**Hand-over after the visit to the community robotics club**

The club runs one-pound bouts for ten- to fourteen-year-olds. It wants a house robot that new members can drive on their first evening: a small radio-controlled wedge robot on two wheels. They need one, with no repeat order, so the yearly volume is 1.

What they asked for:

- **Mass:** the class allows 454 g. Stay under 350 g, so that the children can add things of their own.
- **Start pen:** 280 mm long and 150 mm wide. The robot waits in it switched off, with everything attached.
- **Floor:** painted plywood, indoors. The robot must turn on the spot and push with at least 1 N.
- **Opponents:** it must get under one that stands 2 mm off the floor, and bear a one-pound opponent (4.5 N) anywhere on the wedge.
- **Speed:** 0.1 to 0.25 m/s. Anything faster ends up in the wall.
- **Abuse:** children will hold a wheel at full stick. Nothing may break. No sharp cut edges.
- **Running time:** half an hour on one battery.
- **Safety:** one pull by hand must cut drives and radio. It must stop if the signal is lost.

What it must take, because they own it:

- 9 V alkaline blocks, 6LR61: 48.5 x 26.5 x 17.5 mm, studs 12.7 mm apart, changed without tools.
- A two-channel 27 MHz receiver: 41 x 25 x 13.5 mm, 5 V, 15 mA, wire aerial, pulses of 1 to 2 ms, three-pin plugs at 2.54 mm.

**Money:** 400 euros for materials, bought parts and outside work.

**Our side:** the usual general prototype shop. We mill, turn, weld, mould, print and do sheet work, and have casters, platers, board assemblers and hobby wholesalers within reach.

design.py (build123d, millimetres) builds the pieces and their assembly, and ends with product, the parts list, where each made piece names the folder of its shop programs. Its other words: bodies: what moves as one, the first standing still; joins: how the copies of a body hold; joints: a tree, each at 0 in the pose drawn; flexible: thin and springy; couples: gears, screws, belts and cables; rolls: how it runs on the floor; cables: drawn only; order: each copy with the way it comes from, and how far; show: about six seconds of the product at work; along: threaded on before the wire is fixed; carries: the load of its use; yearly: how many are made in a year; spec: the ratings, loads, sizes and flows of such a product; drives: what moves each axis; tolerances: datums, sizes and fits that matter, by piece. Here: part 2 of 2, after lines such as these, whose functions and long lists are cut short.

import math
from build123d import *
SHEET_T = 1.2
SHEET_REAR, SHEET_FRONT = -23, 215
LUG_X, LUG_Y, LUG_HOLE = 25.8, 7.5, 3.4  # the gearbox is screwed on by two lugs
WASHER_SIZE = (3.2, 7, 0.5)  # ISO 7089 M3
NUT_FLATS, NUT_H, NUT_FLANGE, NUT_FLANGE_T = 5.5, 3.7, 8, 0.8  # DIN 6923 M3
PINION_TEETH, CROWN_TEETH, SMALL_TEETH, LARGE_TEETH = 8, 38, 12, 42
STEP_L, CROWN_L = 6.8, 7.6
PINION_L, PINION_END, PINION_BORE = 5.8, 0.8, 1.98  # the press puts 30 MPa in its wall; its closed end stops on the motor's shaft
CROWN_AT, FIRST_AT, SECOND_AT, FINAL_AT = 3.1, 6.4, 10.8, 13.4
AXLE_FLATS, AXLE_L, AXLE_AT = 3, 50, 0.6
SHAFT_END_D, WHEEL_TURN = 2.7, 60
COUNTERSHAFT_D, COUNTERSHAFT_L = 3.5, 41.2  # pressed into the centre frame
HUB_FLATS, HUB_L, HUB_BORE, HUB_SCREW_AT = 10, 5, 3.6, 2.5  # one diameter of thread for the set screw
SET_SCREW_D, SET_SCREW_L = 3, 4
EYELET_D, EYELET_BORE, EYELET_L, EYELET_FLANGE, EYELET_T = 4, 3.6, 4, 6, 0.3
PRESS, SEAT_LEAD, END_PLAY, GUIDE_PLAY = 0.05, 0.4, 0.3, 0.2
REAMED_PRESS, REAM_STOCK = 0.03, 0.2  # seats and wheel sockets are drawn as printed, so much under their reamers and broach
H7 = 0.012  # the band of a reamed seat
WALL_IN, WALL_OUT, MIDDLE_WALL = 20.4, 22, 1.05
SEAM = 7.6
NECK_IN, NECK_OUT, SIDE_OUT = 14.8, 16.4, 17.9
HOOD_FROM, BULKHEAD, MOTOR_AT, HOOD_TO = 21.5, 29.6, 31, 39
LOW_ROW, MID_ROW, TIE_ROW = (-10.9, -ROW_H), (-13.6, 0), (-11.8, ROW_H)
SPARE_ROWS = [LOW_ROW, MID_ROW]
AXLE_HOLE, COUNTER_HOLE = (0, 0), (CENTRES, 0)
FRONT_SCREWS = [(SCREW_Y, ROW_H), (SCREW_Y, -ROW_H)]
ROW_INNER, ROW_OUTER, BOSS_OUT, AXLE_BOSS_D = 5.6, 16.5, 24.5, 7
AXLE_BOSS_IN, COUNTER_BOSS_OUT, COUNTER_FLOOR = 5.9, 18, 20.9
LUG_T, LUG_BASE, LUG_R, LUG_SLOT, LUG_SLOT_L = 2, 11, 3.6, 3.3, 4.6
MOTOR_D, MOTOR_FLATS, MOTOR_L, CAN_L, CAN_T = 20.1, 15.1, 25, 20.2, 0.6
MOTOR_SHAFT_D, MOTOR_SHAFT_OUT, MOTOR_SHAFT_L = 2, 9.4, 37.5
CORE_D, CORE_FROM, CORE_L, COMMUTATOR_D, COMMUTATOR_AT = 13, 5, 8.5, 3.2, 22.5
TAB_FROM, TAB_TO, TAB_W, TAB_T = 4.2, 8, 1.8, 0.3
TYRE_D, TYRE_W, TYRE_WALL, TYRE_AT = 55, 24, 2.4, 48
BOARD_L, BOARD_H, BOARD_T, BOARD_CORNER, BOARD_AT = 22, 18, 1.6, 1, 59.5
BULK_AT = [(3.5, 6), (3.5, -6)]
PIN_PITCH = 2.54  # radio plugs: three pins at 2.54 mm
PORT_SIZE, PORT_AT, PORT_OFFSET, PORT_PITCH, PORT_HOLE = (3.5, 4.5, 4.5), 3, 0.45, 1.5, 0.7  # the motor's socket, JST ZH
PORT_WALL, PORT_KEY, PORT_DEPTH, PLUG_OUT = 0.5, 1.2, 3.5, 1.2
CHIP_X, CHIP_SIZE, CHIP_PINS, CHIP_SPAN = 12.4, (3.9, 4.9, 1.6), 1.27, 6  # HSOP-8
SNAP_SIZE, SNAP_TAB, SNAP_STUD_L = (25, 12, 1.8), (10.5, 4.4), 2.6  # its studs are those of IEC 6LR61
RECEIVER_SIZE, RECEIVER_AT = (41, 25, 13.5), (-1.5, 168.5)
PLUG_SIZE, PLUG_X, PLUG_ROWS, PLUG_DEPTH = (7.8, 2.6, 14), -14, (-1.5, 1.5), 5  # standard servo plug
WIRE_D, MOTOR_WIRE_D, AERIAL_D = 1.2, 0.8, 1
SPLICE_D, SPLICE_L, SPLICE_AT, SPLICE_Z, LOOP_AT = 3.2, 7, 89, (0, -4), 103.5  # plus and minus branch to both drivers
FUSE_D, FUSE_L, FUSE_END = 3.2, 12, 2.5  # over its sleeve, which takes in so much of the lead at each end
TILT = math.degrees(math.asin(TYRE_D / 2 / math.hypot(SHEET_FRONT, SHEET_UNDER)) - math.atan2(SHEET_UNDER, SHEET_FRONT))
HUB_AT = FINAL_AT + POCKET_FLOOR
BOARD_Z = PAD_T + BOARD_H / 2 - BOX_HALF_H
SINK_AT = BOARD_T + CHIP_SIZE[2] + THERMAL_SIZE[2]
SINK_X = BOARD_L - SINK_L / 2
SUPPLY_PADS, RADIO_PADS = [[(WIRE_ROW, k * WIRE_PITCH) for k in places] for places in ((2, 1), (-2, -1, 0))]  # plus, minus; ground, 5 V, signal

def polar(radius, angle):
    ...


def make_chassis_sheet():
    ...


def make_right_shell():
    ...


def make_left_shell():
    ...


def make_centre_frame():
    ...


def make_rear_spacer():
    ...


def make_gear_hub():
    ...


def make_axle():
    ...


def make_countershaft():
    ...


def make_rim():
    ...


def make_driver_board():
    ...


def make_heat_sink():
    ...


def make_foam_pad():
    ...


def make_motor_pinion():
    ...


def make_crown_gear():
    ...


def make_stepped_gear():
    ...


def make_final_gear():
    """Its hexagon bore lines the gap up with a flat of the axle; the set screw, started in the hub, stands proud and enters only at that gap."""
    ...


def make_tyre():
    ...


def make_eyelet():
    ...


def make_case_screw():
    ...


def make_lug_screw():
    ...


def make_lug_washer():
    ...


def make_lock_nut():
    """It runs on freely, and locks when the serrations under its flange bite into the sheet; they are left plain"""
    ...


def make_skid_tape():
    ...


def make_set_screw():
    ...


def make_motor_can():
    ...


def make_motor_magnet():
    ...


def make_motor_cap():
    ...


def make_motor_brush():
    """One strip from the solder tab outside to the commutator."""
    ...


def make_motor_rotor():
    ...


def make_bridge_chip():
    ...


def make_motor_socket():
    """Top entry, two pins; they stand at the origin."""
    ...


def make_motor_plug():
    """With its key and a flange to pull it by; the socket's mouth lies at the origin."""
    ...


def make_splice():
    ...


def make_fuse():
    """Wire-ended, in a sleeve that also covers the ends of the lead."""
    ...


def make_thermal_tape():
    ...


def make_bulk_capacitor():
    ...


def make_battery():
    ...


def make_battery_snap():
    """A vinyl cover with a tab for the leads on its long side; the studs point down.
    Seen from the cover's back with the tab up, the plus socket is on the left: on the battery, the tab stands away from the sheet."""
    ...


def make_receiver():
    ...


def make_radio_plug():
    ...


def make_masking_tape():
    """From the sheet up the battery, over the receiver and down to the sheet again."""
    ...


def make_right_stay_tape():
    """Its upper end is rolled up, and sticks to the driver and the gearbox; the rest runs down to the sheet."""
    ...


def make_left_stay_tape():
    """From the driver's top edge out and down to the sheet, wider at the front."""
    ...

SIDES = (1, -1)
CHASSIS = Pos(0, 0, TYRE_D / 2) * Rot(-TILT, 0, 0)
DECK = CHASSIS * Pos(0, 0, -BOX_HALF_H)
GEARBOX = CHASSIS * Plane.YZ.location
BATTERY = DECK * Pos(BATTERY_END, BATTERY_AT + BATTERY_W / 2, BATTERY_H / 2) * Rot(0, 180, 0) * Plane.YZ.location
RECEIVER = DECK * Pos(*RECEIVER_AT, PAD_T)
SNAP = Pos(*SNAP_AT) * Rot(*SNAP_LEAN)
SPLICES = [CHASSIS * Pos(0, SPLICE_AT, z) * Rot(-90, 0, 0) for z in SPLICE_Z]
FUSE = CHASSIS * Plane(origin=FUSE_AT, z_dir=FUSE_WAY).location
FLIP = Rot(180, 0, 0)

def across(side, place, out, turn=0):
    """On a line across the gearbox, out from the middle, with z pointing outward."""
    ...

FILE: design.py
def motor(side):
    return CHASSIS * Pos(side * SEAM, MOTOR_AT, 0) * Rot(90, 0, 0) * Rot(0, 0, 90 - 90 * side)


def driver(side):
    return CHASSIS * Pos(side * SIDE_OUT, BOARD_AT, BOARD_Z) * Rot(0, 90 + 90 * side, 0) * Plane.YZ.location


def port(side):
    """The mouth of a driver's motor socket."""
    return driver(side) * Pos(PORT_AT + PORT_OFFSET, 0, BOARD_T + PORT_SIZE[2])


if __name__ == "__main__":
    eyelet, case_screw, spacer, stepped, crown = make_eyelet(), make_case_screw(), make_rear_spacer(), make_stepped_gear(), make_crown_gear()
    final, hub, set_screw, axle, rim, tyre = make_final_gear(), make_gear_hub(), make_set_screw(), make_axle(), make_rim(), make_tyre()
    can, magnet, cap, brush, rotor = make_motor_can(), make_motor_magnet(), make_motor_cap(), make_motor_brush(), make_motor_rotor()
    pinion, lug_screw, nut, pad = make_motor_pinion(), make_lug_screw(), make_lock_nut(), make_foam_pad()
    board, thermal, sink, bulk, plug = make_driver_board(), make_thermal_tape(), make_heat_sink(), make_bulk_capacitor(), make_radio_plug()
    bridge, washer, splice = make_bridge_chip(), make_lug_washer(), make_splice()
    motor_socket, motor_plug = make_motor_socket(), make_motor_plug()
    frame_eyelets = [(LOW_ROW, ROW_INNER), (MID_ROW, ROW_INNER), (AXLE_HOLE, AXLE_BOSS_IN)]
    shell_eyelets = [(LOW_ROW, ROW_OUTER), (MID_ROW, ROW_OUTER), (AXLE_HOLE, WALL_IN)]
    screw_seats = [*[(place, NECK_OUT) for place in FRONT_SCREWS], (TIE_ROW, WALL_IN)]
    assembly = Compound(children=[
        DECK * Pos(0, 0, -SHEET_T) * make_chassis_sheet(),  # Chassis sheet-1
        DECK * Pos(0, SHEET_FRONT, -SHEET_T) * make_skid_tape(),  # Skid tape-1
        GEARBOX * make_centre_frame(),  # Centre frame-1
        GEARBOX * make_right_shell(),  # Right shell-1
        GEARBOX * make_left_shell(),  # Left shell-1
        *[across(s, place, out) * eyelet for s in SIDES for place, out in frame_eyelets],  # Eyelet
        *[across(s, place, out) * FLIP * eyelet for s in SIDES for place, out in shell_eyelets],  # Eyelet
        *[across(s, place, (ROW_INNER + ROW_OUTER) / 2) * spacer for s in SIDES for place in SPARE_ROWS],  # Rear spacer
        *[across(s, place, out) * case_screw for s in SIDES for place, out in screw_seats],  # Case screw
        across(1, COUNTER_HOLE, -COUNTERSHAFT_L / 2) * make_countershaft(),  # Countershaft-1
        *[across(s, COUNTER_HOLE, CROWN_AT) * crown for s in SIDES],  # Crown gear
        *[across(s, AXLE_HOLE, FIRST_AT) * stepped for s in SIDES],  # Stepped gear
        *[across(s, COUNTER_HOLE, SECOND_AT, 90) * stepped for s in SIDES],  # Stepped gear
        *[across(s, AXLE_HOLE, FINAL_AT, WHEEL_TURN) * final for s in SIDES],  # Final gear
        *[across(s, AXLE_HOLE, HUB_AT, WHEEL_TURN - 90 * s) * hub for s in SIDES],  # Gear hub
        *[across(s, AXLE_HOLE, HUB_AT + HUB_SCREW_AT, WHEEL_TURN) * Pos(AXLE_FLATS / 2 + SET_SCREW_L, 0, 0) * Rot(0, 90, 0) * set_screw for s in SIDES],  # Set screw, thread lock
        *[across(s, AXLE_HOLE, AXLE_AT, WHEEL_TURN - 90) * axle for s in SIDES],  # Axle
        *[across(s, AXLE_HOLE, TYRE_AT, WHEEL_TURN - 90) * rim for s in SIDES],  # Rim
        *[across(s, AXLE_HOLE, TYRE_AT) * tyre for s in SIDES],  # Tyre
        *[motor(s) * can for s in SIDES],  # Motor can
        *[motor(s) * Rot(0, 0, turn) * magnet for s in SIDES for turn in (0, 180)],  # Motor magnet
        *[motor(s) * cap for s in SIDES],  # Motor cap
        *[motor(s) * Pos(0, 0, -COMMUTATOR_AT) * Rot(turn, 0, 0) * brush for s in SIDES for turn in (0, 180)],  # Motor brush
        *[motor(s) * rotor for s in SIDES],  # Motor rotor
        *[motor(s) * Pos(0, 0, MOTOR_SHAFT_OUT + PINION_END - PINION_L) * pinion for s in SIDES],  # Motor pinion
        *[DECK * Pos(s * LUG_X, LUG_Y, LUG_T) * washer for s in SIDES],  # Lug washer
        *[DECK * Pos(s * LUG_X, LUG_Y, LUG_T + WASHER_SIZE[2]) * lug_screw for s in SIDES],  # Lug screw
        *[DECK * Pos(s * LUG_X, LUG_Y, -SHEET_T) * FLIP * nut for s in SIDES],  # Lock nut
        DECK * Pos(0, BOARD_AT + BOARD_L / 2, 0) * pad,  # Foam pad-1
        DECK * Pos(*RECEIVER_AT, 0) * pad,  # Foam pad-2
        DECK * make_right_stay_tape(),  # Right stay tape-1
        DECK * make_left_stay_tape(),  # Left stay tape-1
        *[driver(s) * board for s in SIDES],  # Driver board
        *[driver(s) * Pos(CHIP_X, 0, BOARD_T) * bridge for s in SIDES],  # Bridge chip
        *[driver(s) * Pos(CHIP_X, 0, BOARD_T + CHIP_SIZE[2]) * thermal for s in SIDES],  # Thermal tape
        *[driver(s) * Pos(SINK_X, 0, SINK_AT) * sink for s in SIDES],  # Heat sink
        *[driver(s) * Pos(*place, BOARD_T) * bulk for s in SIDES for place in BULK_AT],  # Bulk capacitor
        *[driver(s) * Pos(PORT_AT, 0, BOARD_T) * motor_socket for s in SIDES],  # Motor socket
        *[port(s) * motor_plug for s in SIDES],  # Motor plug
        *[place * splice for place in SPLICES],  # Splice
        FUSE * make_fuse(),  # Fuse-1
        BATTERY * make_battery(),  # Battery-1
        SNAP * make_battery_snap(),  # Battery snap-1
        RECEIVER * make_receiver(),  # Receiver-1
        *[RECEIVER * Pos(PLUG_X, y, RECEIVER_SIZE[2] - PLUG_DEPTH) * plug for y in PLUG_ROWS],  # Radio plug
        DECK * make_masking_tape(),  # Masking tape-1
    ])


def spot(place, *point):
    return (place * Pos(*point)).position


def cable(d, colour, *way):
    """A wire through places, or through points of the chassis frame."""
    points = [p if isinstance(p, Vector) else spot(CHASSIS, *p) for p in way]
    chords = [(b - a).normalized() for a, b in zip(points, points[1:])]
    headings = [(a + b).normalized() for a, b in zip(chords[:1] + chords, chords + chords[-1:])]
    return {"d": d, "finish": f"{colour} plastic", "through": [["chassis", list(p), list(h)] for p, h in zip(points, headings)]}


def motor_lead(side, up):
    """Black from the upper tab to pin 1 of the plug, red from the lower to pin 2. The left driver and motor lie half a turn from the right,
    so the left leads cross before their plug, and the same pulse turns the two motors opposite ways, as the mirrored crown gears need."""
    tab = [spot(motor(side), MOTOR_FLATS / 2 + TAB_T / 2, side * up * (TAB_TO - 0.4), -COMMUTATOR_AT - TAB_W / 2 - out) for out in (0, 1)]
    crossing = {1: ((2.2, 61, 3.6), (2.7, 61.7, 0.8), (4.8, 62.4, -0.9)), -1: ((2.3, 61.8, 4.2), (2.8, 63.2, 1.7), (4.9, 63.4, 0.1))}
    bow = ((2.3, 61.5, 3.8), (3.4, 62.6, 1.5)) if side > 0 else crossing[up]
    way = [(side * x, y, up * z) for x, y, z in ((14.4, 57.8, 7.9), (11.5, 59.3, 7.8), (7, 59.6, 7.6), (3.6, 60.3, 6.4), *bow)]
    pin = [spot(port(side), 0, -up * PORT_PITCH / 2, out) for out in (PLUG_OUT + 3, 0)]
    return cable(MOTOR_WIRE_D, "black" if up > 0 else "red", *tab, *way, *pin)


def from_hole(side, hole):
    """A lead from its hole, flat along the board and out past the front edge."""
    x, y = hole
    return [spot(driver(side), along, y, BOARD_T + WIRE_D / 2 + lift) for along, lift in ((x, -WIRE_D / 2), (BOARD_L + 1, 0.1))]


def supply_branch(side, pin, colour):
    """From a splice round to a driver."""
    start, end = SPLICE_Z[pin - 1], BOARD_Z - side * SUPPLY_PADS[pin - 1][1]
    reach = LOOP_AT + (2 if (side, pin) == (1, 1) else 0)  # on the right the red lead crosses outside the black
    sleeve = [(side * WIRE_D / 2, SPLICE_AT + along, start) for along in (SPLICE_L / 2, SPLICE_L - 1, SPLICE_L + 1)]
    shares = (0.2, 0.6, 0.95, 1) if side > 0 else (-0.1, -0.1, 0.1, 0.6)
    loop = [(side * x, reach - back, start + share * (end - start)) for (x, back), share in zip(((2.6, 2), (7.6, 0), (13, 2.2), (15.4, 8.5)), shares)]
    return cable(WIRE_D, colour, *sleeve, *loop, *from_hole(side, SUPPLY_PADS[pin - 1])[::-1])


def splice_end(pin):
    return [spot(SPLICES[pin - 1], 0, 0, along) for along in (-1, SPLICE_L / 2)]


def fuse_end(end):
    """The red lead's way into the fuse; end is -1 toward the snap, 1 toward the splice."""
    return [spot(FUSE, 0, 0, end * along) for along in (FUSE_L / 2 + 1, FUSE_L / 2 - FUSE_END)]


def ribbon(side, row, way):
    """Ground, 5 V and signal side by side, from their holes through points (x, y, z, angle at which the ribbon lies)."""
    wires = []
    for k, hole, colour in zip((1, 0, -1), RADIO_PADS, ("#8c3c24", "#d23a28", "#e2683c")):
        lay = -side * k * (WIRE_D + 0.05)
        points = [(x + lay * math.cos(math.radians(a)), y, z + lay * math.sin(math.radians(a))) for x, y, z, a in way]
        pin = [spot(RECEIVER, PLUG_X + k * PIN_PITCH, row, RECEIVER_SIZE[2] - PLUG_DEPTH + PLUG_SIZE[2] + up) for up in (1, -3)]
        wires.append(cable(WIRE_D, colour, *from_hole(side, hole), *points, *pin))
    return wires


def snap_end(stud):
    """A lead's way out of the snap's tab; stud is 1 for plus, -1 for minus."""
    return [spot(SNAP, -stud * WIRE_D * 0.8, SNAP_SIZE[1] / 2 + SNAP_TAB[1] + out, SNAP_SIZE[2] / 2) for out in (0, 1.5)]


def train(name, n, side):
    """One side's joints from the wheel back to the motor, and their meshes."""
    stages = [("wheel", AXLE_HOLE, AXLE_BOSS_IN), ("second gear", COUNTER_HOLE, SECOND_AT + STEP_L / 2),
              ("first gear", AXLE_HOLE, FIRST_AT + STEP_L / 2), ("crown gear", COUNTER_HOLE, CROWN_AT + CROWN_L / 2)]
    joints = [{"name": f"{name} {stage}", "type": "hinge", "on": "chassis", "moves": f"{name} {stage}", "at": list(across(side, place, out).position), "axis": [1, 0, 0]}
              for stage, place, out in stages]
    joints.append({"name": f"{name} rotor", "type": "hinge", "on": "chassis", "moves": f"{name} rotor", "at": list(motor(side).position),
                   "axis": [0, *polar(1, math.radians(-TILT))]})
    gears = [f"Final gear-{n}", f"Stepped gear-{n + 2}", f"Stepped gear-{n}", f"Crown gear-{n}", f"Motor pinion-{n}"]
    ratios = [*[-LARGE_TEETH / SMALL_TEETH] * 3, side * CROWN_TEETH / PINION_TEETH]
    couples = [{"follows": joints[k + 1]["name"], "drive": joints[k]["name"], "ratio": ratios[k], "between": [gears[k + 1], gears[k]]} for k in range(4)]
    bodies = {f"{name} wheel": [f"{piece}-{n}" for piece in ("Axle", "Gear hub", "Set screw, thread lock", "Final gear", "Rim", "Tyre")],
              f"{name} second gear": [gears[1]], f"{name} first gear": [gears[2]], f"{name} crown gear": [gears[3]],
              f"{name} rotor": [f"Motor rotor-{n}", gears[4]]}
    return bodies, joints, couples


def copies(piece, *numbers):
    return [f"{piece}-{n}" for n in numbers]


def put(what, way=None, travel=30):
    step = {"put": [what] if isinstance(what, str) else what}
    return {**step, "from": list(way), "travel": travel} if way else step


UP, DOWN, AHEAD = spot(Rot(-TILT, 0, 0), 0, 0, 1), spot(Rot(-TILT, 0, 0), 0, 0, -1), spot(Rot(-TILT, 0, 0), 0, 1, 0)
HANDS = [("right", "Right shell-1", 1, 1), ("left", "Left shell-1", 2, -1)]  # name, shell, number of its copies, side
TRAINS = [train(name, n, side) for name, shell, n, side in HANDS]
RATIO = CROWN_TEETH / PINION_TEETH * (LARGE_TEETH / SMALL_TEETH) ** 3
MOTOR_RPM, MOTOR_STALL, TRAIN_YIELD, RATED = 12300, 0.0035, 0.65, 0.092  # at 3 V; N m
IDLE_A, STALL_A, LIMIT_A = 0.15, 2.1, 0.78  # the motor's currents, and the most that its driver lets through
PEAK = round(MOTOR_STALL * (LIMIT_A - IDLE_A) / (STALL_A - IDLE_A) * RATIO * TRAIN_YIELD, 2)
MOTOR_NAME = "brushed DC motor, 130 size, 3 V 12300 rpm, stall 2.1 A 3.5 mNm, knurled shaft"
GREY, YELLOW, TAPE = "#6a6c68 plastic", "#d9b52c plastic", "#dcdcd2 paint"


def reamed(places, *levels):
    """Seats end at their reamer's H7 limit; one that was printed too wide to clean up takes the no-go gauge."""
    return [{"at": [*place, z], "size": [0, round(REAM_STOCK + H7, 3)]} for place in places for z in levels]


def shell_seats(side):
    return reamed([*SPARE_ROWS, AXLE_HOLE], side * WALL_OUT) + reamed([COUNTER_HOLE], side * (COUNTER_BOSS_OUT + 2 * SEAT_LEAD))


def board_parts(n):
    return [f"Bridge chip-{n}", *copies("Bulk capacitor", 2 * n - 1, 2 * n), f"Motor socket-{n}"]


def side_joins(name, shell, n):
    # The eyelets are pressed into reamed seats. A drop of epoxy on its inner pin keeps each spacer from turning.
    three, two, stay = range(3 * n - 2, 3 * n + 1), (2 * n - 1, 2 * n), f"{name.title()} stay tape-1"
    return [*[[f"Eyelet-{k}", "Centre frame-1", "press"] for k in three], *[[f"Eyelet-{k + 6}", shell, "press"] for k in three],
            *[[f"Rear spacer-{k}", f"Eyelet-{e}", "glue"] for k, e in zip(two, three)],
            [f"Motor pinion-{n}", f"Motor rotor-{n}", "press"],
            [f"Rim-{n}", f"Axle-{n}", "press"], [f"Tyre-{n}", f"Rim-{n}", "press"],
            *[[part, f"Driver board-{n}", "solder"] for part in board_parts(n)], [f"Motor plug-{n}", f"Motor socket-{n}", "press"],
            [f"Thermal tape-{n}", f"Bridge chip-{n}", "glue"], [f"Heat sink-{n}", f"Thermal tape-{n}", "glue"],
            [f"Heat sink-{n}", "Foam pad-1", "glue"], [f"Driver board-{n}", "Foam pad-1", "glue"],
            [stay, f"Driver board-{n}", "glue"], [stay, "Chassis sheet-1", "glue"], [f"Radio plug-{n}", "Receiver-1", "press"]]


def side_groups(name, shell, n, side):
    inward, two = (-side, 0, 0), (2 * n - 1, 2 * n)
    parts = [f"Motor can-{n}", *copies("Motor magnet", *two), f"Motor cap-{n}", *copies("Motor brush", *two), f"Motor rotor-{n}"]
    return [{"group": f"{name} shell", "steps": [put(shell), put(copies("Eyelet", *range(3 * n + 4, 3 * n + 7)), inward, 20)]},
            {"group": f"{name} motor", "steps": [put(parts), put(f"Motor pinion-{n}", -AHEAD, 10)]},
            {"group": f"{name} lug screw", "steps": [put(f"Lug screw-{n}"), put(f"Lug washer-{n}", DOWN, 10)]},
            {"group": f"{name} wheel", "steps": [put(f"Rim-{n}"), put(f"Tyre-{n}", (side, 0, 0))]},
            {"group": f"{name} driver", "steps": [put(f"Driver board-{n}"), put(board_parts(n), inward, 10),
                                                  put(f"Thermal tape-{n}", inward, 15), put(f"Heat sink-{n}", inward, 15), put(f"Motor plug-{n}", inward, 12)]}]


def side_steps(name, n, side):
    # The motor comes with its leads and plug on. Teeth and shafts are greased before the shell goes on.
    # Its plug goes in while the driver is in the hand. To change a motor: peel the stays off, pull both plugs, unscrew the gearbox and spring the hook aside.
    outward, three = (side, 0, 0), range(3 * n - 2, 3 * n + 1)
    pieces = [f"Crown gear-{n}", f"@{name} motor", f"Axle-{n}", f"Stepped gear-{n}", f"Stepped gear-{n + 2}", f"Final gear-{n}", f"Gear hub-{n}"]
    return [put(copies("Rear spacer", 2 * n - 1, 2 * n), outward, 20), *[put(piece, outward, 50) for piece in pieces],
            put(f"Set screw, thread lock-{n}", (0, *polar(1, math.radians(WHEEL_TURN - TILT))), 15),
            put(f"@{name} shell", outward, 50), put(copies("Case screw", *three), outward, 25)]


# Supply rails
#   9 V: the battery; each driver has a fuse of 1 A, and takes 0.12 A when its tyre slips, 0.33 A at most.
#        Snap plus -> red lead, with a fuse of 1 A -> splice 1 -> pin 1 of both drivers' J1; snap minus -> black lead -> splice 2 -> pin 2 of both.
#        The snap is the robot's switch, and stands open. To run, it is clipped on the battery's studs with its tab up, which closes both poles;
#        pulled off, it cuts drives and radio. From the splices the studs lie 70 away; the red lead is 110 long with its fuse, and the black one 90.
#   5 V: a regulator on each driver, 150 mA, for its controller, and through a diode and the ribbon's red wire for the receiver (15 mA).
# Motors: each on its driver's bridge chip (3.6 A), by two leads and the motor plug (J2, 1 A). The duty is held to 0.4, which gives 3 V.
#        A resistor sets the chip's own current limit to 0.78 A, whatever the controller does; a stalled motor then takes 0.9 W.
# Signals: receiver channel 1 -> right ribbon -> right driver J3; channel 2 -> left ribbon -> left driver J3.
# Both controllers take the same program, which is no part of this design: it holds that duty, and stops the drive when the pulse is lost.
# The robot has no brake, encoder, sensor or fan.
cables = [
    cable(WIRE_D, "#d42a30", *snap_end(1), (49.6, 101.6, -3.2), *fuse_end(-1)),
    cable(WIRE_D, "#d42a30", *fuse_end(1)[::-1], (25, 80.6, 11), (14, 70, 13.4), (5, 63, 11), (0.7, 61.6, 6.8), (0, 62.8, 2.4),
          (0, 66.5, 0), (0, 81, 0), *splice_end(1)),
    cable(WIRE_D, "black", *snap_end(-1), (52.2, 103.6, -1.6), (51, 101.4, 6.2), (45.8, 97, 13.6), (35.7, 91, 19.2), (27.7, 87, 18.2), (21.8, 84, 13.3), (16.6, 82.8, 8.4), (10, 82.7, 6.2),
          (5.2, 82.8, 2.4), (2.2, 83.6, -1.4), (0.5, 85.6, -3.4), *splice_end(2)),
    *[supply_branch(side, pin, colour) for side in SIDES for pin, colour in ((1, "#d42a30"), (2, "black"))],
    *[motor_lead(side, up) for side in SIDES for up in (1, -1)],
    *ribbon(1, PLUG_ROWS[0], [(13.4, 86.6, 1.7, -90), (9.8, 91, 3.4, -80), (10.5, 95.8, 7.6, -75), (20, 99.5, 8.2, -85), (34, 103, 5.5, -90), (45, 113, 6.5, -40),
                              (39, 128, 16, 35), (19, 143, 29, 55), (0, 156, 42, 65), (-7.5, 161, 44, 105), (-13, 165, 38, 155), (-15, 167, 24, 180)]),
    *ribbon(-1, PLUG_ROWS[1], [(-14.8, 86, -2.6, 250), (-12.6, 90, -1.4, 200), (-10.6, 92.5, 3, 180), (-10, 93, 9, 180), (-11.2, 93.5, 14.4, 200), (-17, 95, 19.8, 230),
                               (-25, 99, 22, 270), (-38, 106, 15, 295), (-48, 115, 9, 280), (-49.5, 125, 11, 285), (-43, 133, 18, 315), (-28, 150, 35, 315),
                               (-18.5, 163, 42, 330), (-15, 170, 36, 360), (-15.3, 170, 24, 360)]),
    cable(AERIAL_D, "#3f8f6a", spot(RECEIVER, RECEIVER_SIZE[0] / 2, 3, 6), (23, 171.5, -3.5), (29, 171, -4),
          *[(24.5 + 9.5 * math.cos(t), 178 + 6 * math.sin(t), 1.2 - 4.5 * math.cos(t) + 0.19 * t) for t in [k * math.pi / 3 for k in range(24)]]),
]

product = {
    "name": "Radio-controlled two-wheeled wedge robot",
    "yearly": 1,
    "pieces": {
        "Chassis sheet": {"folder": "chassis_sheet", "material": "aluminium 5052-H32", "finish": "aluminium"},
        "Centre frame": {"folder": "centre_frame", "material": "PA12", "finish": GREY},
        "Right shell": {"folder": "right_shell", "material": "PA12", "finish": GREY},
        "Left shell": {"folder": "left_shell", "material": "PA12", "finish": GREY},
        "Rear spacer": {"folder": "rear_spacer", "material": "PA12", "finish": GREY},
        "Gear hub": {"folder": "gear_hub", "material": "brass C360", "finish": "brass"},
        "Axle": {"folder": "axle", "material": "free-cutting steel 11SMnPb30", "finish": "zinc steel"},
        "Countershaft": {"folder": "countershaft", "material": "free-cutting steel 11SMnPb30", "finish": "zinc steel"},
        "Rim": {"folder": "rim", "material": "PA12", "finish": "white plastic"},
        "Driver board": {"folder": "driver_board", "material": "FR4", "finish": "green plastic"},
        "Heat sink": {"folder": "heat_sink", "material": "aluminium 6063-T6", "finish": "black anodised"},
        "Foam pad": {"folder": "foam_pad", "material": "foam", "finish": "#dfe3da plastic"},
        "Motor pinion": {"bought": "pinion gear, module 0.5, 8 teeth, for a 2 mm motor shaft", "material": "acetal (POM)", "finish": YELLOW, "grams": 0.1},
        "Crown gear": {"bought": "crown gear, module 0.5, 38 and 12 teeth", "material": "acetal (POM)", "finish": YELLOW, "grams": 0.8},
        "Stepped gear": {"bought": "two-step spur gear, module 0.5, 42 and 12 teeth", "material": "acetal (POM)", "finish": YELLOW, "grams": 1},
        "Final gear": {"bought": "spur gear, module 0.5, 42 teeth, with a pocket for a hexagon hub", "material": "acetal (POM)", "finish": YELLOW, "grams": 1},
        "Tyre": {"bought": "model sports tyre 56 x 25, hollow, for a 42 mm rim", "material": "rubber NR", "finish": "black rubber", "grams": 12.3},
        "Skid tape": {"bought": "self-adhesive PTFE glide tape 12 x 0.25, 99 long", "material": "PTFE", "finish": "#d8d8d2 plastic", "grams": 0.6, "flexible": True},
        "Eyelet": {"bought": "brass eyelet 4 x 0.2 x 4", "material": "brass C260", "finish": "brass", "grams": 0.12},
        "Case screw": {"bought": "TAPPING 3x15", "finish": "#c2b26a paint"},
        "Lug screw": {"bought": "ISO7045 M3x8", "finish": "#c2b26a paint"},
        "Lug washer": {"bought": "ISO7089 M3"},  # comes captive on its screw
        "Lock nut": {"bought": "serrated flange nut M3, DIN 6923", "material": "steel", "finish": "zinc steel", "grams": 0.7,
                     "threads": [{"male": False, "d": 3, "pitch": 0.5, "from": [0, 0, 0], "to": [0, 0, NUT_H]}]},
        "Set screw, thread lock": {"bought": "ISO4026 M3x4"},
        "Motor can": {"bought": MOTOR_NAME, "material": "steel DC01", "finish": "zinc steel", "grams": 6.5},
        "Motor magnet": {"bought": MOTOR_NAME, "material": "ferrite", "finish": "#303032 paint", "grams": 2},
        "Motor cap": {"bought": MOTOR_NAME, "material": "PA6", "finish": "#2a3fa0 plastic", "grams": 0.9},
        "Motor brush": {"bought": MOTOR_NAME, "material": "phosphor bronze", "finish": "copper", "grams": 0.05},
        "Motor rotor": {"bought": MOTOR_NAME, "material": "steel", "finish": "steel", "grams": 6.5},
        "Bridge chip": {"bought": "H-bridge motor driver DRV8871DDA, 45 V 3.6 A, with current limit, HSOP-8", "finish": "black plastic", "grams": 0.08},
        "Motor socket": {"bought": "socket JST B2B-ZR, 2 pins at 1.5 mm, 1 A", "finish": "white plastic", "grams": 0.08},
        "Motor plug": {"bought": "keyed plug JST ZHR-2 with crimp contacts, 1 A", "finish": "white plastic", "grams": 0.05},
        "Splice": {"bought": "butt splice connector in a heat-shrink sleeve, 3 A", "finish": "black plastic", "grams": 0.1},
        "Fuse": {"bought": "wire-ended fuse 1 A, 2.4 x 7, with a heat-shrink sleeve", "finish": "black plastic", "grams": 0.2},
        "Bulk capacitor": {"bought": "electrolytic capacitor 100 uF 16 V, 5 x 11", "finish": "#2a3fa0 plastic", "grams": 0.4},
        "Thermal tape": {"bought": "adhesive thermal pad 4 x 5 x 0.5, acrylic", "finish": "white plastic", "grams": 0.01},
        "Battery": {"bought": "alkaline battery 6LR61, 9 V 0.55 Ah", "finish": "#b07a4a paint", "grams": 45},
        "Battery snap": {"bought": "battery snap for 9 V block, T type, with leads", "finish": "#1c2438 plastic", "grams": 1.5},
        "Receiver": {"bought": "radio-control receiver 27 MHz, 2 channels, 5 V 15 mA, with wire aerial", "finish": "#e0705a plastic", "grams": 14},
        "Radio plug": {"bought": "servo plug, 3 pins at 2.54 mm", "finish": "black plastic", "grams": 0.3},
        "Masking tape": {"bought": "masking tape 19 mm, 120 long", "material": "card", "finish": TAPE, "grams": 0.3, "flexible": True},
        "Right stay tape": {"bought": "double-sided paper tape 33 x 75", "material": "card", "finish": TAPE, "grams": 0.35, "flexible": True},
        "Left stay tape": {"bought": "double-sided paper tape 24 x 35", "material": "card", "finish": TAPE, "grams": 0.1, "flexible": True},
    },
    "bodies": {"chassis": ["Chassis sheet-1"], **TRAINS[0][0], **TRAINS[1][0]},
    "joins": [*[join for name, shell, n, side in HANDS for join in side_joins(name, shell, n)],
              ["Countershaft-1", "Centre frame-1", "press"],
              *[[pad, "Chassis sheet-1", "glue"] for pad in (*copies("Foam pad", 1, 2), "Skid tape-1")],
              ["Receiver-1", "Foam pad-2", "glue"],
              *[["Masking tape-1", held, "glue"] for held in ("Chassis sheet-1", "Battery-1", "Receiver-1")]],
    "joints": TRAINS[0][1] + TRAINS[1][1],
    "couples": TRAINS[0][2] + TRAINS[1][2],
    # Speed and rated torque are those of motor and gearing at 3 V; the peak is what they give at the drivers' current limit. The tyres slip at 0.025 N m.
    # A wheel held fast, with the limit 8% high, puts 15.6 N on a tooth of the final gear: 48 MPa in bending, 58 in its root's round; acetal yields at 65.
    "drives": [{"joint": f"{name} wheel", "by": [f"Motor can-{n}", f"Motor rotor-{n}"], "rated": RATED, "peak": PEAK,
                "speed": round(6 * MOTOR_RPM / RATIO)} for name, shell, n, side in HANDS],
    "rolls": {"along": [0, 1, 0], "wheels": [["right wheel", "Tyre-1"], ["left wheel", "Tyre-2"]]},
    "tolerances": {"Centre frame": {"features": reamed([*SPARE_ROWS, COUNTER_HOLE], 0) + reamed([AXLE_HOLE], *[s * (AXLE_BOSS_IN - EYELET_L / 2) for s in SIDES])},
                   **{f"{name.title()} shell": {"features": shell_seats(side)} for name, shell, n, side in HANDS}},
    "cables": cables,
    "order": [
        *[group for hand in HANDS for group in side_groups(*hand)],
        {"group": "gearbox", "steps": [
            put("Centre frame-1"), put(copies("Eyelet", 1, 2, 3), (1, 0, 0), 15), put(copies("Eyelet", 4, 5, 6), (-1, 0, 0), 15), put("Countershaft-1", (1, 0, 0), 40),
            *[step for name, shell, n, side in HANDS for step in side_steps(name, n, side)]]},
        put("Chassis sheet-1"), put("Skid tape-1", DOWN, 10),
        put("@gearbox", UP), put("@right lug screw", UP), put("@left lug screw", UP), put(copies("Lock nut", 1, 2), DOWN, 10),
        put("@right wheel", (1, 0, 0)), put("@left wheel", (-1, 0, 0)),
        put(copies("Foam pad", 1, 2), UP), put("@right driver", UP), put("@left driver", UP), put("Right stay tape-1", (1, 0, 0.2), 10), put("Left stay tape-1", (-1, 0, 0.2), 10),
        put(copies("Splice", 1, 2), AHEAD, 10), put(["Fuse-1", "Battery snap-1"], (1, 0, 0), 15),
        put("Receiver-1", UP), put("Battery-1", UP), put("Masking tape-1", UP), put(copies("Radio plug", 1, 2), UP, 10),
    ],
    "show": [{"move": {"roll": 260}, "seconds": 1.6, "steady": True}, {"move": {"roll": 120}, "seconds": 1.4}, {"move": {"roll": 260}, "seconds": 1.4},
             {"move": {"roll": 0}, "seconds": 1.6, "steady": True}],
    "carries": [{"on": ["Chassis sheet-1"], "newtons": 4.5}],  # an opponent of one pound on the wedge
    "spec": {"size": [241, None, 55], "grams": 275, "volts": 9, "watts": 2.5, "run_hours": 0.5,  # mass and run time are estimates
             "loads": [{"joint": f"{name} wheel", "newton_metres": PEAK} for name, shell, n, side in HANDS]},
}
